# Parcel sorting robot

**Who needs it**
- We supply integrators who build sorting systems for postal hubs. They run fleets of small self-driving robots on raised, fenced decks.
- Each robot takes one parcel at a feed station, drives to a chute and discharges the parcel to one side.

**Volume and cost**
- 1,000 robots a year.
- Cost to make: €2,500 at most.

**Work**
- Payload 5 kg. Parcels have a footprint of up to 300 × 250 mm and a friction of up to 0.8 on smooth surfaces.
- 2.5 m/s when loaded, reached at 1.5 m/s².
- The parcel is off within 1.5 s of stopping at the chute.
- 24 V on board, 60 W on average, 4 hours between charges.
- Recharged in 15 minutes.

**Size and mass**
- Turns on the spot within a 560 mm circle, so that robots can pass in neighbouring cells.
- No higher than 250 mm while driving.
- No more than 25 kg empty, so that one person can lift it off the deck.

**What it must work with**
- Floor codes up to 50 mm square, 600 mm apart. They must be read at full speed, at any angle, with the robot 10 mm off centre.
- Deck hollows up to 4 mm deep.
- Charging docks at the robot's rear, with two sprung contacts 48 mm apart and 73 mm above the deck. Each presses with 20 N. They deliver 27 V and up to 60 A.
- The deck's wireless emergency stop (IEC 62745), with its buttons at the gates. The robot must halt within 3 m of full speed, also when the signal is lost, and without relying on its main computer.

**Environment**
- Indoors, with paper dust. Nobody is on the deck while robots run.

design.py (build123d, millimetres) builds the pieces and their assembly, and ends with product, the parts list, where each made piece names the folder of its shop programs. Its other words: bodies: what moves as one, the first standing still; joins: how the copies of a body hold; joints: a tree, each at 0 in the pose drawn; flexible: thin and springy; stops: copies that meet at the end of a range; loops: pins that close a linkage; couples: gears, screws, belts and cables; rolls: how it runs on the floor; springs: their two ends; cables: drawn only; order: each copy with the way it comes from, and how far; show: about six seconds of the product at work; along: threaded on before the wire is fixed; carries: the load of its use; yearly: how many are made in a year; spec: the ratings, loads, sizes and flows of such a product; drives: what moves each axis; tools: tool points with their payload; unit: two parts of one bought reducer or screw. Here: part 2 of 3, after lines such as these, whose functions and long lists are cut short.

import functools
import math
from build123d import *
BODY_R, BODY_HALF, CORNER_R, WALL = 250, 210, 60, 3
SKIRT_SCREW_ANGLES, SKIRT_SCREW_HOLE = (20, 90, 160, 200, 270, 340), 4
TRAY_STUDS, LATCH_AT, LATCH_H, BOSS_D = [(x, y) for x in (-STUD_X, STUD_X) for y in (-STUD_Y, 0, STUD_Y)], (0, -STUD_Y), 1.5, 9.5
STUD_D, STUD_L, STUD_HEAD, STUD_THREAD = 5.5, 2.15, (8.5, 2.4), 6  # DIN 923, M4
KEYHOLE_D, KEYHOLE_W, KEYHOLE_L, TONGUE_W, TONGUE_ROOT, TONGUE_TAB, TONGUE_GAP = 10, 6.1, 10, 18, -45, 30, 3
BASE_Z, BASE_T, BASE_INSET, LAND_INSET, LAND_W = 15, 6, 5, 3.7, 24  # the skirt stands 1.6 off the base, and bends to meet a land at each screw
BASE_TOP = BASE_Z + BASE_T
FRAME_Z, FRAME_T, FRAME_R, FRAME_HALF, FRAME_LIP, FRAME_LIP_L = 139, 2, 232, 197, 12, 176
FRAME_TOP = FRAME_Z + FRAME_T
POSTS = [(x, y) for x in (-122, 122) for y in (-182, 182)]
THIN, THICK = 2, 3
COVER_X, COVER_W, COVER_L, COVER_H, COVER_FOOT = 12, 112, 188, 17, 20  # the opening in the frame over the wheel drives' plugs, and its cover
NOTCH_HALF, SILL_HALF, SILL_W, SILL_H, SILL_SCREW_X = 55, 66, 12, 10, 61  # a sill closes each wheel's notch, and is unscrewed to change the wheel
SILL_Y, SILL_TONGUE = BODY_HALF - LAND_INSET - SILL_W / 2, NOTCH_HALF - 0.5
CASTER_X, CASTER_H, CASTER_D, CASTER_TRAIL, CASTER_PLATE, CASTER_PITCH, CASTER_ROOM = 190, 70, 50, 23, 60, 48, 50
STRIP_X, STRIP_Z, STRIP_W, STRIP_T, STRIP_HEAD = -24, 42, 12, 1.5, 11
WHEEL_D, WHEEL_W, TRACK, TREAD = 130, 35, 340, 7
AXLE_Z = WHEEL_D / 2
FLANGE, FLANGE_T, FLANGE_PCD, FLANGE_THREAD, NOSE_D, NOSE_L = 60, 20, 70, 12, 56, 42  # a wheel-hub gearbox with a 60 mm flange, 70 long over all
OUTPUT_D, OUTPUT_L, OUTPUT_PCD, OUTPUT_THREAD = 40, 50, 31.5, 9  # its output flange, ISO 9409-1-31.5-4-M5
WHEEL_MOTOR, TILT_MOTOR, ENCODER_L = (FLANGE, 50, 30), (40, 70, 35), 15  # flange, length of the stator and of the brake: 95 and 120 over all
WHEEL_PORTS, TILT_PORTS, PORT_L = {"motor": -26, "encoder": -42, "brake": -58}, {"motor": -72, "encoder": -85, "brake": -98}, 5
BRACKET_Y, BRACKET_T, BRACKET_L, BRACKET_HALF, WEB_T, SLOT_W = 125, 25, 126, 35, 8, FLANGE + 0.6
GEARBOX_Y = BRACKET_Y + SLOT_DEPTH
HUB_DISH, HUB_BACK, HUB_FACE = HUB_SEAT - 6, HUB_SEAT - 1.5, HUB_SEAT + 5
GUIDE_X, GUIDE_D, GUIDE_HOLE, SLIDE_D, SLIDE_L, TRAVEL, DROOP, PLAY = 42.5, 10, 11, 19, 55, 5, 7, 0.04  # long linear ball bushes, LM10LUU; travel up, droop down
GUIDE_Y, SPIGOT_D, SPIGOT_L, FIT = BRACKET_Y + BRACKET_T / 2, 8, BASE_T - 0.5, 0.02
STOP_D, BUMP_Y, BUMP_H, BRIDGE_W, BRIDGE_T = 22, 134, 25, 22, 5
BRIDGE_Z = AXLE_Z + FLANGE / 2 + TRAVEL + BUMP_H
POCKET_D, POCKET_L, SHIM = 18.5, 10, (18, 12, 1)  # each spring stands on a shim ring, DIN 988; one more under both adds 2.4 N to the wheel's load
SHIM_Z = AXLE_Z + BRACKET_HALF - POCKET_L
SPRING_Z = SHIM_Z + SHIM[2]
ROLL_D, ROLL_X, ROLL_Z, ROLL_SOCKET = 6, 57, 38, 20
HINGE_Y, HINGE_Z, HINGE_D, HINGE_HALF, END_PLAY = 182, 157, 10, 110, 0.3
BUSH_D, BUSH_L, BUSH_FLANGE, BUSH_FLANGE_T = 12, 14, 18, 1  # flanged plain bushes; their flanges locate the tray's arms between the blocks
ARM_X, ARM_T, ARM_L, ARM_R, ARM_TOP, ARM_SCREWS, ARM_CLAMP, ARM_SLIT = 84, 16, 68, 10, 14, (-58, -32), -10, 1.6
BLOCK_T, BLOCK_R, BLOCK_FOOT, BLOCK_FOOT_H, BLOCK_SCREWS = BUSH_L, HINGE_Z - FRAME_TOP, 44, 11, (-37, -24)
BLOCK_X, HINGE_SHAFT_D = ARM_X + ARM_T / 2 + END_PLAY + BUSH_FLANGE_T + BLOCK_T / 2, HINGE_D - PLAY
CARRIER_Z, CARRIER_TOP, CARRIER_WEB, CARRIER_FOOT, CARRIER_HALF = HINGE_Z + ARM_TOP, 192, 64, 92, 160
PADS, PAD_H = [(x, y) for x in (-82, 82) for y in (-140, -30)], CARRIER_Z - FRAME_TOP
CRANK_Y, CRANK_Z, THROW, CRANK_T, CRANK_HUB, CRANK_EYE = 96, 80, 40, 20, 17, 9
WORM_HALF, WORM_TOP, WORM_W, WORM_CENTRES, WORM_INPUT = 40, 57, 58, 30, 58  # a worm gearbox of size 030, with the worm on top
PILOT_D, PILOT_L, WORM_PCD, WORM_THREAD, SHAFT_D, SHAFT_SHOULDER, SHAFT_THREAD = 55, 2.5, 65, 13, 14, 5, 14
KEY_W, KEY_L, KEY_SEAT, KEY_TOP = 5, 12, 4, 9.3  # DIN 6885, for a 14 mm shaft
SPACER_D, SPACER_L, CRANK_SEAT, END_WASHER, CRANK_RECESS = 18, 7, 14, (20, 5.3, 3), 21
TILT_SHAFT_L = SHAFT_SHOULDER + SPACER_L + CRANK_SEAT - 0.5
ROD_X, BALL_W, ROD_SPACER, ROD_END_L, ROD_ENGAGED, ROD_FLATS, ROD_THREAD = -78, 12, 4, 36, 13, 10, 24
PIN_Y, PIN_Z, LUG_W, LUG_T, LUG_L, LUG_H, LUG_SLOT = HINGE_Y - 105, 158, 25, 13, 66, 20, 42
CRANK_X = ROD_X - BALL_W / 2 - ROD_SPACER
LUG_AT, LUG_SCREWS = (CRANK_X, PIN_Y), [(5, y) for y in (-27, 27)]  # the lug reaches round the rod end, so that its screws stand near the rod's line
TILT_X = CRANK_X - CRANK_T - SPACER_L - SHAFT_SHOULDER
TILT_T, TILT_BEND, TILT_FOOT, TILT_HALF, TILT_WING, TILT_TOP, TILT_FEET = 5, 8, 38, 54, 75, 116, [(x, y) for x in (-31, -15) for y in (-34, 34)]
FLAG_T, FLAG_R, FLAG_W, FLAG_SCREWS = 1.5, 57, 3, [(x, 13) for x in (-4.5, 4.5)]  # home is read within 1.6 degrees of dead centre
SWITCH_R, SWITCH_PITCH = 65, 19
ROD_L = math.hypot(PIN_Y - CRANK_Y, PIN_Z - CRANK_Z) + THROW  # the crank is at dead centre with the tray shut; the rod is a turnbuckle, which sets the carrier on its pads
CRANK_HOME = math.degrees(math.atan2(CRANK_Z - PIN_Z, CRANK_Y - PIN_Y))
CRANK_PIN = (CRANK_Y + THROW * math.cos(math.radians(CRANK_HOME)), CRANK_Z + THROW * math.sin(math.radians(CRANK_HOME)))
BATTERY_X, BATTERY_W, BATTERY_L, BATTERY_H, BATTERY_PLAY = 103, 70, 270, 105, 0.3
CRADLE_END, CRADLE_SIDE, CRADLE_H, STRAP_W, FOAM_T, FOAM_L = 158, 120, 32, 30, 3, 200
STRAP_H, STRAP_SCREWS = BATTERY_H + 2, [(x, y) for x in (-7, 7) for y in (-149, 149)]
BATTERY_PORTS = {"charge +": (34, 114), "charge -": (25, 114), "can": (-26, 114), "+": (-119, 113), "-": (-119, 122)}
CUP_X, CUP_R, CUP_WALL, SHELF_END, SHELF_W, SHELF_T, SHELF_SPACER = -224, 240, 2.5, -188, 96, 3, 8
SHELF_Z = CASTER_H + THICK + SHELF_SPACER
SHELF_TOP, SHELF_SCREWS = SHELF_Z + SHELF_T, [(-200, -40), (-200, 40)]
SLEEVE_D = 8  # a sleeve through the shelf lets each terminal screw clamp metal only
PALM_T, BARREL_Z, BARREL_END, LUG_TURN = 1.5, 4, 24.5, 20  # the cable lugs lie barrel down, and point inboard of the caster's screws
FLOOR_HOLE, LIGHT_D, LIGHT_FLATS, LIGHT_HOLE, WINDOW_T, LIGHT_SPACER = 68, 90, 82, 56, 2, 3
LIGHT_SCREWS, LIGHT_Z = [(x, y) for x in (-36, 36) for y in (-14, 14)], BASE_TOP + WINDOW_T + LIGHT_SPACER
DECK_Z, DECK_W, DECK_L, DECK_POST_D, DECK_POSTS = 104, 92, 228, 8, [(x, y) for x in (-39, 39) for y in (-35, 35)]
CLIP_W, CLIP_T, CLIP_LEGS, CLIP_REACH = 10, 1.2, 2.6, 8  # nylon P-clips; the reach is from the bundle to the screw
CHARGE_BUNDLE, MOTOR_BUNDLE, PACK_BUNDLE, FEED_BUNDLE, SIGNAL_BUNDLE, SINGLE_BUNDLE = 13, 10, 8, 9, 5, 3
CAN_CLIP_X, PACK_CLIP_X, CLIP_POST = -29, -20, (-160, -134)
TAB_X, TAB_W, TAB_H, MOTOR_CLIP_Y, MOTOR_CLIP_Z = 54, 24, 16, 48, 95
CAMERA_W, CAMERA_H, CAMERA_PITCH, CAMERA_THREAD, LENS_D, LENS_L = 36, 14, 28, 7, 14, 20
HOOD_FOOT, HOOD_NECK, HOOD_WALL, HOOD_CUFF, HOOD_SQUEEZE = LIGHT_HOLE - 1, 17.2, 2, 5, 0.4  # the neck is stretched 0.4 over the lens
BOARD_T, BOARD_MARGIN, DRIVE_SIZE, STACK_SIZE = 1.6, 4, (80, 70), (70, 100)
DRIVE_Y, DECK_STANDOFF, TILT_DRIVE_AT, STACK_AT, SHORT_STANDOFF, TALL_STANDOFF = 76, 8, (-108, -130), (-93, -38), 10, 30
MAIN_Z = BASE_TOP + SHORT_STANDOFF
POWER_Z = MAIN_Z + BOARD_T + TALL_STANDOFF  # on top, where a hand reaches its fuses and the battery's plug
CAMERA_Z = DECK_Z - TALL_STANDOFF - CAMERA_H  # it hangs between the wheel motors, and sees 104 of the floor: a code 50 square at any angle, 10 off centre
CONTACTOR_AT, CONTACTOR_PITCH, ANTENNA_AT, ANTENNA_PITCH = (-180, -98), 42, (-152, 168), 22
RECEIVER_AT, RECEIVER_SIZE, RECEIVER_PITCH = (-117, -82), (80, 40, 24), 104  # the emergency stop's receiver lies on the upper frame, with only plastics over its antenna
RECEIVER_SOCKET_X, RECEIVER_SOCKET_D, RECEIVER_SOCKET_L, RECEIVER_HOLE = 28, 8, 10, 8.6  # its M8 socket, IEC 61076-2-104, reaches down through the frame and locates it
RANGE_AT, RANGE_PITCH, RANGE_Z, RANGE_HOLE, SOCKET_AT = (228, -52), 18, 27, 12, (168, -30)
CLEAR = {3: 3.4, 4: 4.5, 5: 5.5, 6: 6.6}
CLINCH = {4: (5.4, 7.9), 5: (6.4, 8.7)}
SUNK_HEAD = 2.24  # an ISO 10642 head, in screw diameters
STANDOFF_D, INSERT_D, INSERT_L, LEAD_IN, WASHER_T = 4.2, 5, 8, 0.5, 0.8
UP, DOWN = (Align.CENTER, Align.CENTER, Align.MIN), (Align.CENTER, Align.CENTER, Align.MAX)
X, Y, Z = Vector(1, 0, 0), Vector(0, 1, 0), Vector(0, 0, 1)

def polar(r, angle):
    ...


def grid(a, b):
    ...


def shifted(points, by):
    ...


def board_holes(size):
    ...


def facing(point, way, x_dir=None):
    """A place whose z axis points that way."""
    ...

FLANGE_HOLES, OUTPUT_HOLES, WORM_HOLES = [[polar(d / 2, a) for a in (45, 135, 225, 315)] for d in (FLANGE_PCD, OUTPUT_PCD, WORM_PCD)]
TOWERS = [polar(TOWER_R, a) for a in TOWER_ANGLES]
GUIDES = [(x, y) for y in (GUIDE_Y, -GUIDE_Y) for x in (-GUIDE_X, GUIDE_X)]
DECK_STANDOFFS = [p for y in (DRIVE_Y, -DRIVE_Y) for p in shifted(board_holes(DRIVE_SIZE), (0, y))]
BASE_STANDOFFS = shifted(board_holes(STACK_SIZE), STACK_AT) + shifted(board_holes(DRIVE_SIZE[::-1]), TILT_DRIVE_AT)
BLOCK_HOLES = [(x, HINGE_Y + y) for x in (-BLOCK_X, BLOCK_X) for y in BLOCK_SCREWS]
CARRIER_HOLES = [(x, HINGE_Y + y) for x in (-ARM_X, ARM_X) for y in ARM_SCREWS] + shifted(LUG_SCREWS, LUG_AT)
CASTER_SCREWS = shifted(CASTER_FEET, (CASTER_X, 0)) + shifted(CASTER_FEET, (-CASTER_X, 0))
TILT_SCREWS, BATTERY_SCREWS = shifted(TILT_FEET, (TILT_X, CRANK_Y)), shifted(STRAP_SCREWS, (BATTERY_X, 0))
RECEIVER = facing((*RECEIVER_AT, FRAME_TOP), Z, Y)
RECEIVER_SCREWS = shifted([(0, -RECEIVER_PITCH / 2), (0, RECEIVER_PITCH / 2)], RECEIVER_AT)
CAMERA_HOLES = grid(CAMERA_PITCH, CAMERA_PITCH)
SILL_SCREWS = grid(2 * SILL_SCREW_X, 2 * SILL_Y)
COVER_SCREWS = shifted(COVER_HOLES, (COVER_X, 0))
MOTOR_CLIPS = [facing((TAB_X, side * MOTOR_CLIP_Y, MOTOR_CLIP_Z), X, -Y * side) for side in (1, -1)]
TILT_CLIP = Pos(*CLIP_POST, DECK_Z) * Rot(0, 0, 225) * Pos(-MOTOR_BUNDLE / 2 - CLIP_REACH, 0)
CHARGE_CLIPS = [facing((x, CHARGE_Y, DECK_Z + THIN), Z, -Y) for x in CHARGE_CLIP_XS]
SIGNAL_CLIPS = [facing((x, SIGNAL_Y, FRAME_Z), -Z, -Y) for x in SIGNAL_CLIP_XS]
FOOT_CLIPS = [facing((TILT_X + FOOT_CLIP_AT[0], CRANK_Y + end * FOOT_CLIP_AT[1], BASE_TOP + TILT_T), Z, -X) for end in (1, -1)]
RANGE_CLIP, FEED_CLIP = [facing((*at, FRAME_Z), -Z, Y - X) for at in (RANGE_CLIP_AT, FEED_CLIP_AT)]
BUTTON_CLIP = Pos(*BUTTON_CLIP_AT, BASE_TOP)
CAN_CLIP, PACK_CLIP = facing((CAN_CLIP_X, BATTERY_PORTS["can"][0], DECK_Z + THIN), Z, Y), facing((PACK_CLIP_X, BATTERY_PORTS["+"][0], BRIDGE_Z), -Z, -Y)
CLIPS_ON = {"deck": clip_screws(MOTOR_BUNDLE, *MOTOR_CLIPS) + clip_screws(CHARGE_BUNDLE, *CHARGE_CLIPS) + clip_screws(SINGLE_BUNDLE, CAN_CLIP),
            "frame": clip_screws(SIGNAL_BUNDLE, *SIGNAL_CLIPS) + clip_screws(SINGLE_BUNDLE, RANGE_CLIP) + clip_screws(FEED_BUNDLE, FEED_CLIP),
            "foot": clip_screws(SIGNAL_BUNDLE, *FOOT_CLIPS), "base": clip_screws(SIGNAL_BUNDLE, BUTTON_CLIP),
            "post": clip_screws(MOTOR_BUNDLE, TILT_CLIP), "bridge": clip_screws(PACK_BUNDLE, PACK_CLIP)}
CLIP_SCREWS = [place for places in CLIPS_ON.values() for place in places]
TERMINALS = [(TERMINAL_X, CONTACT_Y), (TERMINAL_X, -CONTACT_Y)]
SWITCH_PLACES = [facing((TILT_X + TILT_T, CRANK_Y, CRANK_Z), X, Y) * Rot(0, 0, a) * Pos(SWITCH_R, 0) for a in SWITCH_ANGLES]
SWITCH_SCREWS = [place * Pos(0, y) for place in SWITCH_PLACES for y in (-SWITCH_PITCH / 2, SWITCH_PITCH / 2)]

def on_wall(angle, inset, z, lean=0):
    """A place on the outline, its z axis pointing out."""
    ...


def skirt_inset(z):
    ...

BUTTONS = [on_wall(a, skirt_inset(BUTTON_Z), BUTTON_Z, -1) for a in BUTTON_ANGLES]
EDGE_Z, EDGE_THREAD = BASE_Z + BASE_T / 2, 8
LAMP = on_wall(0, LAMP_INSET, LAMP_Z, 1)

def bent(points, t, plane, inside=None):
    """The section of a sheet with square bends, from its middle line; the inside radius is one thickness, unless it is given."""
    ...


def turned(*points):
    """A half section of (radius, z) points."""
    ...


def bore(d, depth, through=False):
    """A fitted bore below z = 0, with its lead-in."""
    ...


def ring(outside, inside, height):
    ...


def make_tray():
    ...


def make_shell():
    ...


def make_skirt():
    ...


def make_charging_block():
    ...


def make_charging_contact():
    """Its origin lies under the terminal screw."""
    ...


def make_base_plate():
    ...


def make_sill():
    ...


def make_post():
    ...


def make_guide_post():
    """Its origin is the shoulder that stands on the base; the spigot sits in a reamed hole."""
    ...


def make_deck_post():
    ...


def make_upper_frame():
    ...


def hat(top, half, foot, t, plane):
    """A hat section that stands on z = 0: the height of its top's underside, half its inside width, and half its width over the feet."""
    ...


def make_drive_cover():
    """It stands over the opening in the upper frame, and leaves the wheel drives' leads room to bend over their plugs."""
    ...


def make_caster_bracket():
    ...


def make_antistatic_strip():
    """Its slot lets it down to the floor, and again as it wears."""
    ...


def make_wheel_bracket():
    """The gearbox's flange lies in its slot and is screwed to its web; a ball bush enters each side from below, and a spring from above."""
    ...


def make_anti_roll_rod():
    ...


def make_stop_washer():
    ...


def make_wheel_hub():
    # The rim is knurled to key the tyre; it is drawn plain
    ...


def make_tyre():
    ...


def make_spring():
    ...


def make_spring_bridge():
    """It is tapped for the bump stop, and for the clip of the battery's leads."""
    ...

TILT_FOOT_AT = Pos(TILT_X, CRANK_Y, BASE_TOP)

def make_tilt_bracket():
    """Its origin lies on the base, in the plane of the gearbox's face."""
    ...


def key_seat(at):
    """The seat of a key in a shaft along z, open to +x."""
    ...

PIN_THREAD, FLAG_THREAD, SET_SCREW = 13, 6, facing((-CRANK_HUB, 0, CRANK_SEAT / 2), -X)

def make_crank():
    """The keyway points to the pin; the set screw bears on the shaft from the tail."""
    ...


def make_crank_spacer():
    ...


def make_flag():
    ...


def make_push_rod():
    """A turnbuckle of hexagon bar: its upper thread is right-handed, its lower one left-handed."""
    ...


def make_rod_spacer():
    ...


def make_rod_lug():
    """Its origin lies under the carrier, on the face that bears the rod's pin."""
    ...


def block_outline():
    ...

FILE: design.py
def make_hinge_block():
    with BuildPart() as block:
        extrude(block_outline(), BLOCK_T / 2, both=True)
        with Locations((0, 0, BLOCK_T / 2)):
            add(bore(BUSH_D, BLOCK_T, through=True), mode=Mode.SUBTRACT)
        with Locations(*[facing((x, BLOCK_FOOT_H - BLOCK_R, 0), Y) for x in BLOCK_SCREWS]):
            Hole(CLEAR[5] / 2, BLOCK_FOOT_H)
    return block.part


ARM_BORE, ARM_TAIL = HINGE_D, 11


def arm_outline():
    with BuildSketch() as outline:
        Polygon((-ARM_L, ARM_TOP), (-ARM_L, ARM_TOP - ARM_TAIL), (-26, ARM_TOP - ARM_TAIL), (-17, -ARM_R), (ARM_R, -ARM_R), (ARM_R, ARM_TOP), align=None)
        fillet(outline.vertices().filter_by(lambda v: v.X > -30), 6)
    return outline.sketch


def make_hinge_arm():
    """Slit from its bore, and drawn shut on the shaft by a screw across the slit."""
    with BuildPart() as arm:
        extrude(arm_outline(), ARM_T / 2, both=True)
        with Locations((0, 0, ARM_T / 2)):
            add(bore(ARM_BORE, ARM_T, through=True), mode=Mode.SUBTRACT)
        with Locations(*[facing((x, ARM_TOP, 0), Y) for x in ARM_SCREWS]):
            Hole(2.5, ARM_TOP)
        with Locations(facing((ARM_CLAMP, ARM_TOP, 0), Y)):
            CounterBoreHole(2.5, CLEAR[5] / 2, ARM_TOP)
        with Locations((-ARM_L / 2, 0)):
            Box(ARM_L, ARM_SLIT, ARM_T, mode=Mode.SUBTRACT)
    return arm.part


def make_hinge_shaft():
    with BuildPart() as shaft:
        Cylinder(HINGE_SHAFT_D / 2, 2 * HINGE_HALF)
        chamfer(shaft.edges().filter_by(GeomType.CIRCLE), LEAD_IN)
    return shaft.part


def make_tray_carrier():
    """The latch's tongue ends in a tab. Pushed toward the hinge with 24 N, or drawn down with 7 N, it frees the tray's peg:
    a thumb reaches it with the tray braked 6 degrees open, and on a dead robot a blade through the gap under the rim."""
    top, tip = CARRIER_TOP - CARRIER_Z, THIN / 2 - CARRIER_HALF
    with BuildPart() as carrier:
        extrude(hat(CARRIER_TOP - CARRIER_Z - THIN, CARRIER_WEB - THIN, CARRIER_FOOT, THIN, Plane.XZ), CARRIER_HALF, both=True)
        fillet(carrier.edges().filter_by(Axis.Z).filter_by(lambda e: abs(e.center().X) > CARRIER_FOOT - 0.1), 6)
        with Locations(*CARRIER_HOLES):
            Hole(CLEAR[5] / 2)
        with BuildSketch(Plane.XY.offset(top)):
            with Locations((0, TONGUE_ROOT)):
                Rectangle(TONGUE_W + 2 * TONGUE_GAP, CARRIER_HALF, align=(Align.CENTER, Align.MAX))
                with GridLocations(TONGUE_W + TONGUE_GAP, 0, 2, 1):
                    Circle(TONGUE_GAP / 2)
        extrude(amount=-THIN, mode=Mode.SUBTRACT)
        extrude(bent([(TONGUE_ROOT, top - THIN / 2), (tip, top - THIN / 2), (tip, top - TONGUE_TAB)], THIN, Plane.YZ), TONGUE_W / 2, both=True)
        with BuildSketch(Plane.XY.offset(top)):
            with Locations(LATCH_AT):
                Circle(BOSS_D / 2 + 0.3)
            with Locations(*shifted(TRAY_STUDS, (0, -KEYHOLE_L / 2))):
                SlotCenterToCenter(KEYHOLE_L, KEYHOLE_W, rotation=90)
            with Locations(*shifted(TRAY_STUDS, (0, -KEYHOLE_L))):
                Circle(KEYHOLE_D / 2)
            with Locations((0, 38), (0, 114)):
                Circle(26)
        extrude(amount=-THIN, mode=Mode.SUBTRACT)
    return carrier.part



def make_battery_cradle():
    side, mid = BATTERY_W / 2 + BATTERY_PLAY + THIN / 2, THIN / 2
    with BuildPart() as cradle:
        extrude(bent([(-side, CRADLE_H), (-side, mid), (side, mid), (side, CRADLE_H)], THIN, Plane.XZ), CRADLE_SIDE, both=True)
        with BuildSketch():
            RectangleRounded(BATTERY_W - 20, 2 * CRADLE_END, 5)
        extrude(amount=THIN)
        fillet(cradle.edges().filter_by(Axis.X).group_by(Axis.Z)[-1], 5)
        with Locations(*STRAP_SCREWS):
            Hole(CLEAR[4] / 2)
    return cradle.part


def make_battery_strap():
    with BuildPart() as strap:
        extrude(hat(STRAP_H, BATTERY_L / 2 + BATTERY_PLAY, CRADLE_END, THIN, Plane.YZ), STRAP_W / 2, both=True)
        fillet(strap.edges().filter_by(Axis.Z).filter_by(lambda e: abs(e.center().Y) > CRADLE_END - 0.1), 4)
        with Locations(*STRAP_SCREWS):
            Hole(CLEAR[4] / 2)
    return strap.part


def make_battery_pad():
    with BuildPart() as pad:
        with BuildSketch():
            RectangleRounded(STRAP_W - 4, FOAM_L, 3)
        extrude(amount=FOAM_T)
    return pad.part


def make_deck():
    """Two tabs hang from its front edge, for the clips of the wheel motors' leads."""
    leg = TAB_X - THIN / 2
    with BuildPart() as deck:
        with BuildSketch():
            RectangleRounded(DECK_W, DECK_L, 5)
            for places, d in ((CAMERA_HOLES, CLEAR[3]), (DECK_POSTS, CLEAR[4]), (DECK_STANDOFFS, STANDOFF_D)):
                with Locations(*places):
                    Circle(d / 2, mode=Mode.SUBTRACT)
        extrude(amount=THIN)
        for side in (1, -1):
            middle = Plane.XZ.offset(side * (MOTOR_CLIP_Y - 7))
            extrude(bent([(DECK_W / 2, THIN / 2), (leg, THIN / 2), (leg, -TAB_H)], THIN, middle), TAB_W / 2, both=True)
        with Locations(*[Pos(0, 0, -DECK_Z) * place for place in CLIPS_ON["deck"]]):
            Hole(CLINCH[4][0] / 2, THIN)
    return deck.part


def make_camera_window():
    with BuildPart() as window:
        Cylinder(LIGHT_D / 2, WINDOW_T, align=UP)
        with Locations(*LIGHT_SCREWS):
            Hole(CLEAR[3] / 2)
    return window.part


HOOD_Z = BASE_TOP + WINDOW_T
HOOD_L = CAMERA_Z - HOOD_Z + HOOD_SQUEEZE


def hood_body(wall):
    foot, neck = HOOD_FOOT / 2 - wall, HOOD_NECK / 2 - wall
    cuff, knee = HOOD_CUFF - wall / 2, HOOD_L - LENS_L + HOOD_WALL - wall / 2
    with BuildPart() as body:
        revolve(turned((0, 0), (foot, 0), (foot - 0.2, cuff), (neck + 0.4, knee), (neck, HOOD_L), (0, HOOD_L)), Axis.Z)
    return body.part


def make_camera_hood():
    """It is pushed over the lens and squeezed between the window and the camera, and keeps dust and the ring light's glare out of the camera's view."""
    with BuildPart() as hood:
        add(hood_body(0))
        add(hood_body(HOOD_WALL), mode=Mode.SUBTRACT)
    return hood.part


def make_light_board():
    with BuildPart() as board:
        add(ring(LIGHT_D, LIGHT_HOLE, BOARD_T))
        Box(2 * LIGHT_D, LIGHT_FLATS, LIGHT_D, mode=Mode.INTERSECT)  # the flats clear the wheel motors at the bottom of their travel
        with Locations(*LIGHT_SCREWS):
            Hole(1.6)
    return board.part


def bare_board(size):
    with BuildPart() as board:
        with BuildSketch():
            RectangleRounded(*size, 3)
            with Locations(*board_holes(size)):
                Circle(1.6, mode=Mode.SUBTRACT)
        extrude(amount=BOARD_T)
    return board.part


def make_drive_board():
    return bare_board(DRIVE_SIZE)


def make_power_board():
    return bare_board(STACK_SIZE)


def make_main_board():
    return bare_board(STACK_SIZE)



def make_wheel_gearbox():
    """A planetary wheel-hub gearbox's housing; z = 0 is its mounting face, and the nose holds the output's bearings."""
    r = OUTPUT_D / 2 + 0.02
    with BuildPart() as case:
        with BuildSketch():
            RectangleRounded(FLANGE, FLANGE, 4)
        extrude(amount=-FLANGE_T)
        Cylinder((NOSE_D - PLAY) / 2, NOSE_L, align=UP)
        chamfer(case.edges().group_by(Axis.Z)[-1], LEAD_IN)
        revolve(turned((0, NOSE_L), (r, NOSE_L), (r, 20), (22.5, 20), (22.5, 0), (6, 0), (6, -FLANGE_T), (0, -FLANGE_T)), Axis.Z, mode=Mode.SUBTRACT)
        with Locations(*FLANGE_HOLES):
            Hole(2.5, FLANGE_THREAD)
    return case.part


def make_wheel_gearbox_output():
    """The planet carrier, which ends in the flange that centres and carries the wheel."""
    r = (OUTPUT_D - FIT) / 2
    with BuildPart() as output:
        revolve(turned((0, OUTPUT_L), (r - LEAD_IN, OUTPUT_L), (r, OUTPUT_L - LEAD_IN), (r, 19.9), (22, 19.9), (22, 0.1), (5, 0.1), (5, 10), (0, 10)), Axis.Z)
        with Locations(*[(x, y, OUTPUT_L) for x, y in OUTPUT_HOLES]):
            Hole(2.5, OUTPUT_THREAD)
    return output.part


WORM_FLANGE, WORM_L, SUN_L = facing((-WORM_INPUT, WORM_CENTRES, -WORM_W / 2), X, -Z), WORM_INPUT + 20, FLANGE_T + 9.5


def worm_wheel(play):
    """The half section of the worm wheel between its journals, from the shaft's shoulder inward."""
    r, rim, near, far, end = SPACER_D / 2 + play / 3, WORM_CENTRES - 5 + 20 * play, 8 - WORM_W / 2 + play, -8 - WORM_W / 2 - play, 4 - WORM_W - play
    return [(r, SHAFT_SHOULDER), (r, near), (rim, near), (rim, far), (r, far), (r, end), (0, end)]


def make_tilt_gearbox():
    """A worm gearbox's housing with its motor flange; z = 0 is its mounting face."""
    with BuildPart() as case:
        with BuildSketch():
            with Locations((0, (WORM_TOP - WORM_HALF) / 2)):
                RectangleRounded(2 * WORM_HALF, WORM_TOP + WORM_HALF, 6)
        extrude(amount=-WORM_W)
        with Locations((0, 0, -WORM_W / 2)):
            Cylinder((PILOT_D - PLAY) / 2, WORM_W + 2 * PILOT_L)
        chamfer(case.edges().group_by(Axis.Z)[-1], LEAD_IN)
        with Locations(WORM_FLANGE):
            Box(TILT_MOTOR[0], TILT_MOTOR[0], WORM_INPUT - WORM_HALF, align=UP)
            Cylinder(4.5, WORM_L + 1, align=UP, mode=Mode.SUBTRACT)
        revolve(turned((0, SHAFT_SHOULDER), *worm_wheel(0.1)), Axis.Z, mode=Mode.SUBTRACT)
        with Locations(*WORM_HOLES):
            Hole(3, WORM_THREAD)
    return case.part


KEY_AT = TILT_SHAFT_L - 1 - KEY_L / 2


def make_tilt_gearbox_output():
    """The worm wheel with its keyed shaft, which has a shoulder and a tapped end."""
    r, end = (SHAFT_D - FIT) / 2, TILT_SHAFT_L
    with BuildPart() as output:
        revolve(turned((0, end), (r - LEAD_IN, end), (r, end - LEAD_IN), (r, SHAFT_SHOULDER), *worm_wheel(0)), Axis.Z)
        add(key_seat(KEY_AT), mode=Mode.SUBTRACT)
        with Locations((0, 0, end)):
            Hole(2.5, SHAFT_THREAD)
    return output.part


def make_motor(flange, stator, brake, ports):
    """A servo motor's housing, with its brake, encoder cover and cable outlets; z = 0 is its flange."""
    length, room = stator + brake, flange / 4 + 0.5
    with BuildPart() as motor:
        with BuildSketch() as section:
            Rectangle(flange, flange)
            chamfer(section.vertices(), flange / 8)
        extrude(amount=-length)
        with Locations((0, 0, -length)):
            Cylinder(flange / 2 - 4, ENCODER_L, align=DOWN)
        fillet(motor.edges().group_by(Axis.Z)[0], 3)
        revolve(turned((0, 0), (4.03, 0), (4.03, -8), (room, -8), (room, 6 - stator), (4.03, 6 - stator), (4.03, -length - 8), (0, -length - 8)), Axis.Z, mode=Mode.SUBTRACT)
        with Locations(*[facing((flange / 2, 0, z), X) for z in ports.values()]):
            Cylinder(5.5, PORT_L, align=UP)
    return motor.part


def make_rotor(flange, stator, brake, shaft):
    """Its shaft ends in the gearbox's sun wheel or worm."""
    r, end = flange / 4, -stator - brake - 7
    with BuildPart() as rotor:
        revolve(turned((0, shaft), (4, shaft), (4, -8.1), (r, -8.1), (r, 6.1 - stator), (4, 6.1 - stator), (4, end), (0, end)), Axis.Z)
    return rotor.part


def make_key():
    with BuildPart() as key:
        with BuildSketch():
            SlotOverall(KEY_L, KEY_W)
        extrude(amount=KEY_W)
        chamfer(key.edges().group_by(Axis.Z)[0] + key.edges().group_by(Axis.Z)[-1], 0.3)
    return key.part


def make_bush():
    """Its origin lies under its flange."""
    r, flange, c = BUSH_D / 2, BUSH_FLANGE / 2, LEAD_IN
    with BuildPart() as bush:
        revolve(turned((HINGE_D / 2, BUSH_FLANGE_T), (flange, BUSH_FLANGE_T), (flange, 0), (r, 0), (r, 0.8 - BUSH_L), (r - c, -BUSH_L), (HINGE_D / 2, -BUSH_L)), Axis.Z)
    return bush.part


def make_ball_bush():
    with BuildPart() as bush:
        Cylinder((SLIDE_D - FIT) / 2, SLIDE_L, align=UP)
        chamfer(bush.edges().filter_by(GeomType.CIRCLE), 0.4)
        with Locations((0, 0, 0), (0, 0, SLIDE_L - 0.6)):  # the end seals lie a little inside the sleeve
            Cylinder(7.7, 0.6, align=UP, mode=Mode.SUBTRACT)
        Hole((GUIDE_D + PLAY) / 2)
    return bush.part


def make_rubber_stop(d, height, thread, stud):
    with BuildPart() as stop:
        Cone(d / 2, 0.42 * d, height, align=UP)
        fillet(stop.edges().group_by(Axis.Z)[-1], 1.5)
        Cylinder(thread / 2, stud, align=DOWN)
    return stop.part


def make_rod_end():
    """The ball's centre is the origin, its bore runs along y and the shank points down."""
    with BuildPart() as body:
        Cylinder(11, 9, rotation=(90, 0, 0))
        fillet(body.edges().filter_by(GeomType.CIRCLE), 1.3)
        with Locations((0, 0, -ROD_END_L)):
            Cylinder(6.25, ROD_END_L - 9.5, align=UP)
        with BuildSketch(Plane.XY.offset(-ROD_END_L)):
            RegularPolygon(7, 6, major_radius=False)
        extrude(amount=5)
        with Locations((0, 0, -ROD_END_L)):
            Cylinder(4, 16, align=UP, mode=Mode.SUBTRACT)
        Sphere(7.97, mode=Mode.SUBTRACT)
    return body.part


def make_rod_end_ball():
    with BuildPart() as ball:
        Sphere(7.94)
        Box(16, BALL_W, 16, mode=Mode.INTERSECT)
        Cylinder(4, BALL_W, rotation=(90, 0, 0), mode=Mode.SUBTRACT)
    return ball.part


def make_caster_plate():
    with BuildPart() as plate:
        with BuildSketch():
            RectangleRounded(CASTER_PLATE, CASTER_PLATE, 5)
            with GridLocations(CASTER_PITCH, CASTER_PITCH, 2, 2):
                Circle(3.1, mode=Mode.SUBTRACT)
        extrude(amount=-2)
        revolve(turned((0, -2), (14.4, -2), (18.4, -5.6), (4, -5.6), (4, -12.2), (5.8, -12.2), (3.6, -14), (0, -14)), Axis.Z)  # upper race and king pin
    return plate.part


CASTER_AXLE = (-CASTER_TRAIL, 0, CASTER_D / 2 - CASTER_H)


def make_caster_fork():
    with BuildPart() as fork:
        with BuildSketch(Plane.YZ):
            with Locations((0, -60)):
                RectangleRounded(29, 100, 5)
                RectangleRounded(25, 96, 3, mode=Mode.SUBTRACT)
        extrude(amount=50, both=True)
        with BuildSketch(Plane.XZ) as side:
            Polygon((20, -10), (-20, -10), (-33, -48), (-22, -57), (20, -18), align=None)
            fillet(side.vertices().filter_by(lambda v: v.Y < -40), 5)
        extrude(amount=50, both=True, mode=Mode.INTERSECT)
        with Locations((0, 0, -10)):
            Cone(20, 18.4, 4.3, align=UP)
        Cylinder(4.1, 40, mode=Mode.SUBTRACT)
        with Locations(facing(CASTER_AXLE, Y)):
            Cylinder(3, 37)
        with BuildSketch(*[Plane(Vector(CASTER_AXLE) + Y * 14.5 * side, z_dir=Y * side) for side in (-1, 1)]):
            RegularPolygon(4.8, 6, major_radius=False)
        extrude(amount=3.9)
    return fork.part


def make_caster_wheel():
    with BuildPart() as wheel:
        with Locations(facing(CASTER_AXLE, Y)):
            Cylinder(CASTER_D / 2, 20)
        fillet(wheel.edges().filter_by(GeomType.CIRCLE), 3.2)
        with Locations(facing(CASTER_AXLE, Y)):
            Cylinder(7.4, 24.6)
            Cylinder(3.1, 30, mode=Mode.SUBTRACT)
    return wheel.part


def make_button_body():
    with BuildPart() as body:
        revolve(turned((6.1, 2), (8.2, 2), (9, 1.2), (9, 0), (8, 0), (8, -15), (7, -15), (7, -26), (0, -26), (0, -3.1), (6.1, -3.1)), Axis.Z)
        with Locations(*[(x, 0, -26) for x in (-4, 0, 4)]):
            Box(0.5, 2.8, 7, align=DOWN)
    return body.part


def make_button_cap():
    with BuildPart() as cap:
        with Locations((0, 0, -0.5)):
            Cylinder(6, 2.8, align=UP)
        fillet(cap.edges().sort_by(Axis.Z)[-1], 0.25)
    return cap.part


def make_button_nut():
    with BuildPart() as nut:
        with BuildSketch(Plane.XY.offset(-2)):
            RegularPolygon(9, 6, major_radius=False)
            Circle(8.04, mode=Mode.SUBTRACT)
        extrude(amount=-3)
    return nut.part


def make_lamp_body():
    with BuildPart() as body:
        revolve(turned((7.5, 1), (8.5, 1), (9, 0.5), (9, 0), (8, 0), (8, -26), (0, -26), (0, -2), (7.5, -2)), Axis.Z)
    return body.part


def make_lamp_lens():
    with BuildPart() as lens:
        with Locations((0, 0, -2)):
            Cylinder(7.48, 5, align=UP)
        fillet(lens.edges().sort_by(Axis.Z)[-1], 1.8)
    return lens.part


def make_battery():
    with BuildPart() as pack:
        Box(BATTERY_W, BATTERY_L, BATTERY_H, align=UP)
        fillet(pack.edges(), 3)
        with Locations(*[facing((-BATTERY_W / 2, y, z - BASE_TOP - THIN), -X) for y, z in BATTERY_PORTS.values()]):
            Cylinder(3.8, 4, align=UP)
    return pack.part


def make_cable_lug():
    with BuildPart() as lug:
        with BuildSketch():
            with Locations((5, 0)):
                SlotOverall(21, 11)
            Circle(2.65, mode=Mode.SUBTRACT)
        extrude(amount=PALM_T)
        with Locations(facing((BARREL_END, 0, BARREL_Z), X)):
            Cylinder(3.9, 12, align=DOWN)
    return lug.part


def make_cable_clip(d):
    """A P-clip; the cable runs along y, and the screw stands at +x."""
    mid, screw_x = CLIP_T / 2, d / 2 + CLIP_REACH
    loop, bend, centre, upper = d / 2 + mid, 1 + mid, d / 2 + CLIP_T, CLIP_LEGS - mid
    fall = math.degrees(math.asin((centre - upper - bend) / (loop + bend)))
    knee, end = polar(loop + bend, fall)[0], screw_x + CLIP_W / 2
    with BuildPart() as clip:
        with BuildLine(Plane.XZ) as band:
            Line((end, mid), (0, mid))
            CenterArc((0, centre), loop, -90, -270 - fall)
            CenterArc((knee, upper + bend), bend, 180 - fall, 90 + fall)
            Line((knee, upper), (end, upper))
        with BuildSketch(Plane((end, 0, mid), x_dir=Y, z_dir=-X)):
            Rectangle(CLIP_W, CLIP_T)
        sweep(path=band.line)
        fillet(clip.edges().filter_by(Axis.Z).group_by(Axis.X)[-1], 4)
        with Locations((screw_x, 0)):
            Hole(2.2)
    return clip.part

def make_camera():
    with BuildPart() as camera:
        with BuildSketch():
            RectangleRounded(CAMERA_W, CAMERA_W, 3)
        extrude(amount=CAMERA_H)
        revolve(turned((0, 0), (6, 0), (6, -12), (LENS_D / 2, -12), (LENS_D / 2, -LENS_L), (5, -LENS_L), (4, 1 - LENS_L), (0, 1 - LENS_L)), Axis.Z)
        with Locations(*[(x, y, CAMERA_H) for x, y in CAMERA_HOLES]):
            Hole(1.5, CAMERA_THREAD)
        with Locations(facing((-CAMERA_W / 2, 0, CAMERA_H / 2), -X)):
            Cylinder(4, 4, align=UP)
    return camera.part


def eared(length, width, height, pitch, d):
    """A housing on a flange with two screw holes."""
    with BuildPart() as housing:
        with BuildSketch():
            RectangleRounded(length, width, 2)
        extrude(amount=height)
        with BuildSketch():
            SlotCenterToCenter(pitch, 2.4 * d)
            with GridLocations(pitch, 0, 2, 1):
                Circle(CLEAR[d] / 2, mode=Mode.SUBTRACT)
        extrude(amount=THIN)
    return housing.part


CONTACTOR_H, CONTACTOR_TABS = 36, {"in": (6, -8), "out": (-6, -8), "coil": (0, 8)}


def make_contactor():
    with BuildPart() as contactor:
        add(eared(30, 28, CONTACTOR_H, CONTACTOR_PITCH, 4))
        with Locations(*[(x, y, CONTACTOR_H) for x, y in CONTACTOR_TABS.values()]):
            Box(8, 5, 6, align=UP)
    return contactor.part


def make_antenna():
    with BuildPart() as antenna:
        add(eared(14, 14, 16, ANTENNA_PITCH, 3))
        Cone(5, 3.5, 80, align=UP)
        fillet(antenna.edges().group_by(Axis.Z)[-1], 2)
    return antenna.part


def make_safety_receiver():
    with BuildPart() as receiver:
        add(eared(*RECEIVER_SIZE, RECEIVER_PITCH, 4))
        with Locations((RECEIVER_SOCKET_X, 0)):
            Cylinder(RECEIVER_SOCKET_D / 2, RECEIVER_SOCKET_L, align=DOWN)
        chamfer(receiver.edges().group_by(Axis.Z)[0], LEAD_IN)
    return receiver.part


def make_range_sensor():
    with BuildPart() as sensor:
        Box(12, 26, 12, align=UP)
        fillet(sensor.edges().filter_by(Axis.Z), 2)
        with Locations(facing((6, 0, RANGE_Z - BASE_TOP), X)):
            Cylinder(4, 5.5, align=UP)  # it ends 1 short of the skirt
        with GridLocations(0, RANGE_PITCH, 1, 2):
            Hole(CLEAR[3] / 2)
    return sensor.part


def make_slot_switch():
    """Its origin lies between the screws; the slot opens to -x."""
    slot = CRANK_X - CRANK_T - FLAG_T / 2 - TILT_X - TILT_T
    with BuildPart() as switch:
        with BuildSketch():
            SlotCenterToCenter(SWITCH_PITCH, 7, rotation=90)
            with GridLocations(0, SWITCH_PITCH, 1, 2):
                Circle(CLEAR[3] / 2, mode=Mode.SUBTRACT)
        extrude(amount=THIN)
        with Locations((-3, 0)):
            Box(22, 7, 12, align=UP)
        with Locations((-14, 0, slot)):
            Box(18, 8, 5, mode=Mode.SUBTRACT)
    return switch.part


def make_shell_socket():
    with BuildPart() as socket:
        revolve(turned((0, 14), (4.5, 14), (4.5, 2), (6, 2), (6, 0), (4, 0), (4, -9), (0, -9)), Axis.Z)
    return socket.part


# ---- Standard fasteners

HEADS = {"ISO4762": {3: (5.5, 3), 4: (7, 4), 5: (8.5, 5)}, "ISO7380": {3: (5.7, 1.65), 4: (7.6, 2.2), 5: (9.5, 2.75), 6: (10.5, 3.3)}}
HEADS["ISO7380-2"], SCREW_FLANGES = HEADS["ISO7380"], {3: (6.9, 0.6), 4: (9.4, 0.8), 5: (11.8, 1)}
HEX_KEYS = {"ISO4762": {3: 2.5, 4: 3, 5: 4}, "ISO4026": {5: 2.5}}


@functools.cache
def make_screw(name):
    standard, size = name.split(" M")
    d, length = map(int, size.split("x"))
    r, tip = d / 2, 0.12 * d
    across, top = HEADS.get(standard, {}).get(d, (d, 0))
    head = {"ISO4762": [(r, 0), (across / 2, 0), (across / 2, 0.9 * top), (0.45 * across, top)],
            "ISO7380": [(r, 0), (across / 2, 0), (across / 2, 0.15 * top), (0.45 * across, 0.45 * top), (0.35 * across, 0.78 * top), (0.22 * across, top)],
            "ISO10642": [(r, -0.62 * d), (SUNK_HEAD * r, 0)], "ISO4026": [(r, 0)]}[standard.removesuffix("-2")]
    with BuildPart() as screw:
        revolve(turned((0, -length), (r - tip, -length), (r, tip - length), *head, (0, top)), Axis.Z)
        if standard.endswith("-2"):
            Cylinder(SCREW_FLANGES[d][0] / 2, SCREW_FLANGES[d][1], align=UP)
        with BuildSketch(Plane.XY.offset(top)):
            RegularPolygon(HEX_KEYS.get(standard, {}).get(d, {3: 2, 4: 2.5, 5: 3, 6: 4}[d]) / 2, 6, major_radius=False)
        extrude(amount=-(0.55 * top or 0.44 * d), mode=Mode.SUBTRACT)
    return screw.part


def make_shoulder_screw():
    length = BALL_W + ROD_SPACER
    with BuildPart() as screw:
        revolve(turned((0, -11), (2.4, -11), (3, -10.4), (3, -2.6), (2.3, -2.6), (2.3, 0), (3.99, 0), (3.99, length), (6.5, length), (6.5, length + 5), (6, length + 5.5), (0, length + 5.5)), Axis.Z)
        with BuildSketch(Plane.XY.offset(length + 5.5)):
            RegularPolygon(2, 6, major_radius=False)
        extrude(amount=-3.3, mode=Mode.SUBTRACT)
    return screw.part


def make_tray_stud():
    """Its origin is the end of its shoulder."""
    head, top = STUD_HEAD[0] / 2, STUD_L + STUD_HEAD[1]
    with BuildPart() as stud:
        revolve(turned((0, -STUD_THREAD), (1.5, -STUD_THREAD), (2, 0.5 - STUD_THREAD), (2, 0), (STUD_D / 2, 0), (STUD_D / 2, STUD_L), (head, STUD_L),
                       (head, top - LEAD_IN), (head - LEAD_IN, top), (0, top)), Axis.Z)
        with Locations((0, 0, top)):
            Box(2 * head, 1.2, 1.2, align=DOWN, mode=Mode.SUBTRACT)
    return stud.part


def make_nut(d, flats, height):
    with BuildPart() as nut:
        with BuildSketch():
            RegularPolygon(flats / 2, 6, major_radius=False)
            Circle(d / 2, mode=Mode.SUBTRACT)
        extrude(amount=height)
    return nut.part


def make_flange_nut():
    with BuildPart() as nut:
        add(make_nut(5, 8, 5))
        revolve(turned((2.5, 0), (5.9, 0), (5.9, 1), (4, 1.8), (2.5, 1.8)), Axis.Z)
    return nut.part


def make_clinch_nut(d):
    shank, body = CLINCH[d]
    with BuildPart() as nut:
        revolve(turned((d / 2, -0.9), (shank / 2, -0.9), (shank / 2, 0), (body / 2, 0), (body / 2, 2), (d / 2, 2)), Axis.Z)
    return nut.part


def make_insert():
    with BuildPart() as insert:
        Cylinder(INSERT_D / 2, INSERT_L, align=DOWN)
        Hole(2)
    return insert.part


def make_standoff(length):
    with BuildPart() as standoff:
        Cylinder(3.245, length, align=UP)
        chamfer(standoff.edges().filter_by(GeomType.CIRCLE), 0.44)
        with BuildSketch():
            RegularPolygon(2.75, 6, major_radius=False, rotation=30)
        extrude(amount=length, mode=Mode.INTERSECT)
        revolve(turned((0, 0), (1.175, 0), (1.175, -0.75), (1.5, -0.75), (1.5, -5.7), (1.2, -6), (0, -6)), Axis.Z)
        with Locations((0, 0, length)):
            Cylinder(1.5, 6, align=DOWN, mode=Mode.SUBTRACT)
    return standoff.part


SCREWS = {
    "Post foot screw": "ISO10642 M6x20", "Guide foot screw": "ISO7380-2 M5x12", "Deck foot screw": "ISO10642 M4x16", "Frame screw": "ISO7380 M6x16",
    "Caster screw": "ISO7380 M5x8", "Caster foot screw": "ISO4762 M4x8", "Strip screw": "ISO7380 M3x6", "Gearbox screw": "ISO4762 M5x16",
    "Cover screw": "ISO7380-2 M4x8", "Wheel screw": "ISO10642 M5x12", "Bridge screw": "ISO7380 M5x12", "Tilt gearbox screw": "ISO7380 M6x16",
    "Tilt foot screw": "ISO10642 M4x10", "Crank set screw": "ISO4026 M5x10", "Flag screw": "ISO7380 M3x6", "Switch screw": "ISO7380 M3x6",
    "Block screw": "ISO4762 M5x16", "Arm screw": "ISO4762 M5x25", "Carrier screw": "ISO7380 M5x12",
    "Shell screw": "ISO7380-2 M4x8", "Skirt screw": "ISO7380-2 M3x10", "Strap screw": "ISO4762 M4x10", "Terminal screw": "ISO4762 M5x12",
    "Shelf screw": "ISO7380-2 M4x16", "Light screw": "ISO7380 M3x12", "Deck screw": "ISO7380 M4x10", "Camera screw": "ISO7380 M3x6",
    "Board screw": "ISO7380 M3x6", "Contactor screw": "ISO4762 M4x8", "Antenna screw": "ISO4762 M3x8", "Range sensor screw": "ISO4762 M3x18",
    "Sill screw": "ISO4762 M4x10", "Clip screw": "ISO7380 M4x8", "Crank screw": "ISO7380 M5x16", "Receiver screw": "ISO7380-2 M4x8"}


def screw(name):
    return make_screw(SCREWS[name])


def upright(points, z):
    return [Pos(x, y, z) for x, y in points]


def inverted(points, z):
    return [Pos(x, y, z) * Rot(180, 0, 0) for x, y in points]


def on_axle(y):
    """Places on the left and the right wheel's axis, z pointing outward and x forward."""
    return [facing((0, side * y, AXLE_Z), Y * side, X) for side in (1, -1)]


def around(places, points, z=0):
    return [place * Pos(x, y, z) for place in places for x, y in points]


def on_hinge(x, way=X):
    return facing((x, HINGE_Y, HINGE_Z), way, Y)


ENDS = [Pos(CASTER_X, 0), Pos(-CASTER_X, 0) * Rot(0, 0, 180)]
CASTERS = upright([(CASTER_X, 0), (-CASTER_X, 0)], CASTER_H)
BRACKETS = [facing((0, side * BRACKET_Y, AXLE_Z), Y * side, -X * side) for side in (1, -1)]
MOTOR_Y = GEARBOX_Y - FLANGE_T
TILT_DRIVE = facing((TILT_X, CRANK_Y, CRANK_Z), X, Y)
TILT_SHAFT, TILT_INPUT = TILT_DRIVE * Rot(0, 0, CRANK_HOME), TILT_DRIVE * WORM_FLANGE
CRANK = TILT_SHAFT * Pos(0, 0, SHAFT_SHOULDER + SPACER_L)
LUGS = [Pos(x, y, SHELF_TOP + THIN + PALM_T) * Rot(0, 0, math.copysign(LUG_TURN, -y)) * Rot(180, 0, 0) for x, y in TERMINALS]
ROD_WAY = Vector(0, PIN_Y - CRANK_PIN[0], PIN_Z - CRANK_PIN[1]).normalized()
ROD_ENDS = [facing((ROD_X, *pin), way, way.cross(X)) for pin, way in ((CRANK_PIN, -ROD_WAY), ((PIN_Y, PIN_Z), ROD_WAY))]
ROD_PINS = [facing((CRANK_X, *pin), X) for pin in (CRANK_PIN, (PIN_Y, PIN_Z))]
STRIP = facing((-CASTER_X - STRIP_X, CASTER_ROOM, STRIP_Z), -Y, X)
IN_SEAT = facing((KEY_SEAT, 0, 0), X, Z)
DRIVE_BOARDS = [Pos(0, DRIVE_Y, DECK_Z + DECK_STANDOFF), Pos(0, -DRIVE_Y, DECK_Z + DECK_STANDOFF), Pos(*TILT_DRIVE_AT, MAIN_Z) * Rot(0, 0, -90)]
STACK_HOLES = BASE_STANDOFFS[:4]
STOP_BUTTON, POWER_BUTTON = BUTTONS
BEHIND_SKIRT = Pos(0, 0, 2 - WALL - 0.22)

if __name__ == "__main__":
    post, guide_post, deck_post, caster_bracket = make_post(), make_guide_post(), make_deck_post(), make_caster_bracket()
    bracket, ball_bush, hub, tyre = make_wheel_bracket(), make_ball_bush(), make_wheel_hub(), make_tyre()
    block, arm, contact, drive_board = make_hinge_block(), make_hinge_arm(), make_charging_contact(), make_drive_board()
    motor, rotor = make_motor(*WHEEL_MOTOR, WHEEL_PORTS), make_rotor(*WHEEL_MOTOR, SUN_L)
    bush, clinch_m4, clinch_m5 = make_bush(), make_clinch_nut(4), make_clinch_nut(5)
    washer_m4 = ring(9, 4.3, WASHER_T)
    assembly = Compound(children=[
        Pos(0, 0, BASE_Z) * make_base_plate(),  # Base plate-1
        *[Rot(0, 0, turn) * Pos(0, SILL_Y, BASE_Z) * make_sill() for turn in (0, 180)],  # Sill
        *[p * washer_m4 for p in upright(SILL_SCREWS, BASE_Z + SILL_H)],  # Sill washer
        *[p * screw("Sill screw") for p in upright(SILL_SCREWS, BASE_Z + SILL_H + WASHER_T)],  # Sill screw
        Pos(0, 0, 0) * make_skirt(),  # Skirt-1
        Pos(0, 0, 0) * make_shell(),  # Shell-1
        Pos(0, 0, 0) * make_tray(),  # Tray-1
        *[on_wall(a, skirt_inset(EDGE_Z + 2), EDGE_Z) * screw("Skirt screw") for a in SKIRT_SCREW_ANGLES],  # Skirt screw
        *[p * screw("Shell screw") for p in upright(TOWERS, FRAME_TOP + WALL)],  # Shell screw
        STOP_BUTTON * make_button_body(),  # Stop button body-1
        STOP_BUTTON * make_button_cap(),  # Stop button cap-1
        STOP_BUTTON * BEHIND_SKIRT * make_button_nut(),  # Stop button nut-1
        POWER_BUTTON * make_button_body(),  # Button body-1
        POWER_BUTTON * make_button_cap(),  # Button cap-1
        POWER_BUTTON * BEHIND_SKIRT * make_button_nut(),  # Button nut-1
        LAMP * make_lamp_body(),  # Lamp body-1
        LAMP * make_lamp_lens(),  # Lamp lens-1
        LAMP * Pos(0, 0, -WALL - 2.75) * make_nut(16, 19, 2.5),  # Lamp nut-1
        *[p * post for p in upright(POSTS, BASE_TOP)],  # Post
        *[p * screw("Post foot screw") for p in inverted(POSTS, BASE_Z)],  # Post foot screw
        Pos(0, 0, FRAME_Z) * make_upper_frame(),  # Upper frame-1
        *[p * screw("Frame screw") for p in upright(POSTS, FRAME_TOP)],  # Frame screw
        *[p * clinch_m4 for p in inverted(TOWERS, FRAME_Z)],  # Shell nut
        *[p * clinch_m5 for p in inverted(BLOCK_HOLES + PADS, FRAME_Z)],  # Frame nut
        *[p * make_rubber_stop(20, PAD_H, 5, 6) for p in upright(PADS, FRAME_TOP)],  # Rest pad
        Pos(*SOCKET_AT, FRAME_TOP) * make_shell_socket(),  # Shell socket-1
        Pos(*SOCKET_AT, FRAME_Z - 3) * make_nut(8, 11, 3),  # Shell socket nut-1
        Pos(COVER_X, 0, FRAME_TOP) * make_drive_cover(),  # Drive cover-1
        *[p * clinch_m4 for p in inverted(COVER_SCREWS, FRAME_Z)],  # Cover nut
        *[p * screw("Cover screw") for p in upright(COVER_SCREWS, FRAME_TOP + THIN)],  # Cover screw
        RECEIVER * make_safety_receiver(),  # Safety receiver-1
        *[p * clinch_m4 for p in inverted(RECEIVER_SCREWS, FRAME_Z)],  # Receiver nut
        *[p * screw("Receiver screw") for p in upright(RECEIVER_SCREWS, FRAME_TOP + THIN)],  # Receiver screw
        *[p * Pos(0, 0, BASE_TOP) * caster_bracket for p in ENDS],  # Caster bracket
        *[p * make_caster_plate() for p in CASTERS],  # Caster plate
        *[p * make_caster_fork() for p in CASTERS],  # Caster fork
        *[p * make_caster_wheel() for p in CASTERS],  # Caster wheel
        *[p * clinch_m5 for p in around(CASTERS, grid(CASTER_PITCH, CASTER_PITCH), THICK)],  # Caster nut
        *[p * Rot(180, 0, 0) * screw("Caster screw") for p in around(CASTERS, grid(CASTER_PITCH, CASTER_PITCH), -2)],  # Caster screw
        *[p * screw("Caster foot screw") for p in upright(CASTER_SCREWS, BASE_TOP + THICK)],  # Caster foot screw
        STRIP * make_antistatic_strip(),  # Antistatic strip-1
        STRIP * Pos(0, 0, STRIP_T) * ring(9, 3.2, WASHER_T),  # Strip washer-1
        STRIP * Pos(0, 0, STRIP_T + WASHER_T) * screw("Strip screw"),  # Strip screw-1
        *[p * guide_post for p in upright(GUIDES, BASE_TOP)],  # Guide post
        *[p * screw("Guide foot screw") for p in inverted(GUIDES, BASE_Z)],  # Guide foot screw
        *[p * make_stop_washer() for p in upright(GUIDES, BASE_TOP)],  # Stop washer
        *[p * ring(*SHIM) for p in upright(GUIDES, SHIM_Z)],  # Spring shim
        *[p * make_spring() for p in upright(GUIDES, SPRING_Z)],  # Spring
        *[Rot(0, 0, turn) * Pos(0, -GUIDE_Y, BRIDGE_Z) * make_spring_bridge() for turn in (180, 0)],  # Spring bridge
        *[p * make_rubber_stop(15, BUMP_H, 4, 6) for p in inverted([(0, BUMP_Y), (0, -BUMP_Y)], BRIDGE_Z)],  # Bump stop
        *[p * screw("Bridge screw") for p in upright(GUIDES, BRIDGE_Z + BRIDGE_T)],  # Bridge screw
        *[p * bracket for p in BRACKETS],  # Wheel bracket
        facing((ROLL_X, 0, ROLL_Z), Y) * make_anti_roll_rod(),  # Anti-roll rod-1
        *[p * ball_bush for p in upright(GUIDES, AXLE_Z - BRACKET_HALF)],  # Ball bush
        *[p * make_wheel_gearbox() for p in on_axle(GEARBOX_Y)],  # Wheel gearbox
        *[p * make_wheel_gearbox_output() for p in on_axle(GEARBOX_Y)],  # Wheel gearbox output
        *[p * motor for p in on_axle(MOTOR_Y)],  # Wheel motor
        *[p * rotor for p in on_axle(MOTOR_Y)],  # Wheel motor rotor
        *[p * screw("Gearbox screw") for p in around(on_axle(GEARBOX_Y), FLANGE_HOLES, WEB_T)],  # Gearbox screw
        *[p * hub for p in on_axle(TRACK / 2)],  # Wheel hub
        *[p * tyre for p in on_axle(TRACK / 2)],  # Tyre
        *[p * screw("Wheel screw") for p in around(on_axle(TRACK / 2), OUTPUT_HOLES, HUB_FACE)],  # Wheel screw
        TILT_FOOT_AT * make_tilt_bracket(),  # Tilt bracket-1
        *[p * screw("Tilt foot screw") for p in inverted(TILT_SCREWS, BASE_Z)],  # Tilt foot screw
        TILT_DRIVE * make_tilt_gearbox(),  # Tilt gearbox-1
        TILT_SHAFT * make_tilt_gearbox_output(),  # Tilt gearbox output-1
        TILT_INPUT * make_motor(*TILT_MOTOR, TILT_PORTS),  # Tilt motor-1
        TILT_INPUT * make_rotor(*TILT_MOTOR, WORM_L),  # Tilt motor rotor-1
        *[p * screw("Tilt gearbox screw") for p in around([TILT_DRIVE], WORM_HOLES, TILT_T)],  # Tilt gearbox screw
        TILT_SHAFT * Pos(0, 0, SHAFT_SHOULDER) * make_crank_spacer(),  # Crank spacer-1
        TILT_SHAFT * Pos(0, 0, KEY_AT) * IN_SEAT * make_key(),  # Crank key-1
        CRANK * make_crank(),  # Crank-1
        CRANK * Pos(0, 0, CRANK_SEAT) * ring(*END_WASHER),  # Crank washer-1
        CRANK * Pos(0, 0, CRANK_SEAT + END_WASHER[2]) * screw("Crank screw"),  # Crank screw-1
        CRANK * SET_SCREW * Pos(0, 0, -FIT / 2) * screw("Crank set screw"),  # Crank set screw-1
        CRANK * Pos(0, 0, -FLAG_T) * make_flag(),  # Flag-1
        *[CRANK * p * screw("Flag screw") for p in inverted(FLAG_SCREWS, -FLAG_T)],  # Flag screw
        *[p * make_slot_switch() for p in SWITCH_PLACES],  # Slot switch
        *[p * Pos(0, 0, THIN) * screw("Switch screw") for p in SWITCH_SCREWS],  # Switch screw
        ROD_ENDS[0] * make_rod_end(),  # Left-hand rod end-1
        ROD_ENDS[0] * make_rod_end_ball(),  # Left-hand rod end ball-1
        ROD_ENDS[0] * Pos(0, 0, -ROD_END_L - 4) * make_nut(8, 13, 4),  # Left-hand rod nut-1
        ROD_ENDS[1] * make_rod_end(),  # Rod end-1
        ROD_ENDS[1] * make_rod_end_ball(),  # Rod end ball-1
        ROD_ENDS[1] * Pos(0, 0, -ROD_END_L - 4) * make_nut(8, 13, 4),  # Rod nut-1
        ROD_ENDS[1] * Pos(0, 0, -ROD_L / 2) * make_push_rod(),  # Push rod-1
        *[p * make_rod_spacer() for p in ROD_PINS],  # Rod spacer
        *[p * make_shoulder_screw() for p in ROD_PINS],  # Rod pin
        Pos(*LUG_AT, CARRIER_Z) * make_rod_lug(),  # Rod lug-1
        *[on_hinge(x) * block for x in (-BLOCK_X, BLOCK_X)],  # Hinge block
        *[p * screw("Block screw") for p in upright(BLOCK_HOLES, FRAME_TOP + BLOCK_FOOT_H)],  # Block screw
        *[on_hinge(end * (BLOCK_X - BLOCK_T / 2), -X * end) * bush for end in (-1, 1)],  # Hinge bush
        on_hinge(0) * make_hinge_shaft(),  # Hinge shaft-1
        *[on_hinge(x) * arm for x in (-ARM_X, ARM_X)],  # Hinge arm
        *[Pos(x, HINGE_Y + ARM_CLAMP, CARRIER_Z) * screw("Arm screw") for x in (-ARM_X, ARM_X)],  # Arm screw
        Pos(0, 0, CARRIER_Z) * make_tray_carrier(),  # Tray carrier-1
        *[p * screw("Carrier screw") for p in upright(CARRIER_HOLES, CARRIER_Z + THIN)],  # Carrier screw
        *[p * make_insert() for p in inverted(TRAY_STUDS, CARRIER_TOP)],  # Tray insert
        *[p * make_tray_stud() for p in inverted(TRAY_STUDS, CARRIER_TOP)],  # Tray stud
        Pos(BATTERY_X, 0, BASE_TOP) * make_battery_cradle(),  # Battery cradle-1
        Pos(BATTERY_X, 0, BASE_TOP + THIN) * make_battery(),  # Battery-1
        Pos(BATTERY_X, 0, BASE_TOP + THIN + STRAP_H - FOAM_T) * make_battery_pad(),  # Battery pad-1
        Pos(BATTERY_X, 0, BASE_TOP + THIN) * make_battery_strap(),  # Battery strap-1
        *[p * screw("Strap screw") for p in upright(BATTERY_SCREWS, BASE_TOP + 2 * THIN)],  # Strap screw
        Pos(0, 0, 0) * make_charging_block(),  # Charging block-1
        *[p * contact for p in upright(TERMINALS, SHELF_TOP)],  # Charging contact
        *[p * make_cable_lug() for p in LUGS],  # Cable lug
        *[p * screw("Terminal screw") for p in upright(TERMINALS, SHELF_TOP + THIN + PALM_T)],  # Terminal screw
        *[p * ring(SLEEVE_D, 5.3, SHELF_T) for p in upright(TERMINALS, SHELF_Z)],  # Terminal sleeve
        *[p * make_flange_nut() for p in inverted(TERMINALS, SHELF_Z)],  # Terminal nut
        *[p * clinch_m4 for p in inverted(SHELF_SCREWS, CASTER_H)],  # Shelf nut
        *[p * ring(8, 4.3, SHELF_SPACER) for p in upright(SHELF_SCREWS, CASTER_H + THICK)],  # Shelf spacer
        *[p * screw("Shelf screw") for p in upright(SHELF_SCREWS, SHELF_TOP)],  # Shelf screw
        Pos(0, 0, BASE_TOP) * make_camera_window(),  # Camera window-1
        *[p * ring(6, 3.2, LIGHT_SPACER) for p in upright(LIGHT_SCREWS, BASE_TOP + WINDOW_T)],  # Light spacer
        Pos(0, 0, LIGHT_Z) * make_light_board(),  # Light board-1
        *[p * screw("Light screw") for p in upright(LIGHT_SCREWS, LIGHT_Z + BOARD_T)],  # Light screw
        Pos(0, 0, HOOD_Z) * make_camera_hood(),  # Camera hood-1
        *[p * deck_post for p in upright(DECK_POSTS + [CLIP_POST], BASE_TOP)],  # Deck post
        *[p * screw("Deck foot screw") for p in inverted(DECK_POSTS + [CLIP_POST], BASE_Z)],  # Deck foot screw
        Pos(0, 0, DECK_Z) * make_deck(),  # Deck-1
        *[p * screw("Deck screw") for p in upright(DECK_POSTS, DECK_Z + THIN)],  # Deck screw
        *[p * ring(STANDOFF_D, 3, DECK_STANDOFF) for p in upright(DECK_STANDOFFS, DECK_Z)],  # Deck standoff
        *[p * make_cable_clip(MOTOR_BUNDLE) for p in (*MOTOR_CLIPS, TILT_CLIP)],  # Motor lead clip
        *[p * make_cable_clip(SIGNAL_BUNDLE) for p in (*SIGNAL_CLIPS, *FOOT_CLIPS, BUTTON_CLIP)],  # Signal lead clip
        *[p * make_cable_clip(CHARGE_BUNDLE) for p in CHARGE_CLIPS],  # Charge lead clip
        *[p * make_cable_clip(SINGLE_BUNDLE) for p in (CAN_CLIP, RANGE_CLIP)],  # Single lead clip
        PACK_CLIP * make_cable_clip(PACK_BUNDLE),  # Pack lead clip-1
        FEED_CLIP * make_cable_clip(FEED_BUNDLE),  # Feed lead clip-1

        *[p * Pos(0, 0, -THIN) * Rot(180, 0, 0) * clinch_m4 for p in CLIPS_ON["deck"] + CLIPS_ON["frame"]],  # Clip nut
        *[p * Pos(0, 0, CLIP_LEGS) * washer_m4 for p in CLIP_SCREWS],  # Clip washer
        *[p * Pos(0, 0, CLIP_LEGS + WASHER_T) * screw("Clip screw") for p in CLIP_SCREWS],  # Clip screw
        Pos(0, 0, CAMERA_Z) * make_camera(),  # Camera-1
        *[p * screw("Camera screw") for p in upright(CAMERA_HOLES, DECK_Z + THIN)],  # Camera screw
        *[p * make_standoff(SHORT_STANDOFF) for p in upright(BASE_STANDOFFS, BASE_TOP)],  # Short standoff
        *[p * make_standoff(TALL_STANDOFF) for p in upright(STACK_HOLES, MAIN_Z + BOARD_T) + upright(CAMERA_HOLES, CAMERA_Z + CAMERA_H)],  # Tall standoff
        *[p * drive_board for p in DRIVE_BOARDS],  # Drive board
        Pos(*STACK_AT, POWER_Z) * make_power_board(),  # Power board-1
        Pos(*STACK_AT, MAIN_Z) * make_main_board(),  # Main board-1
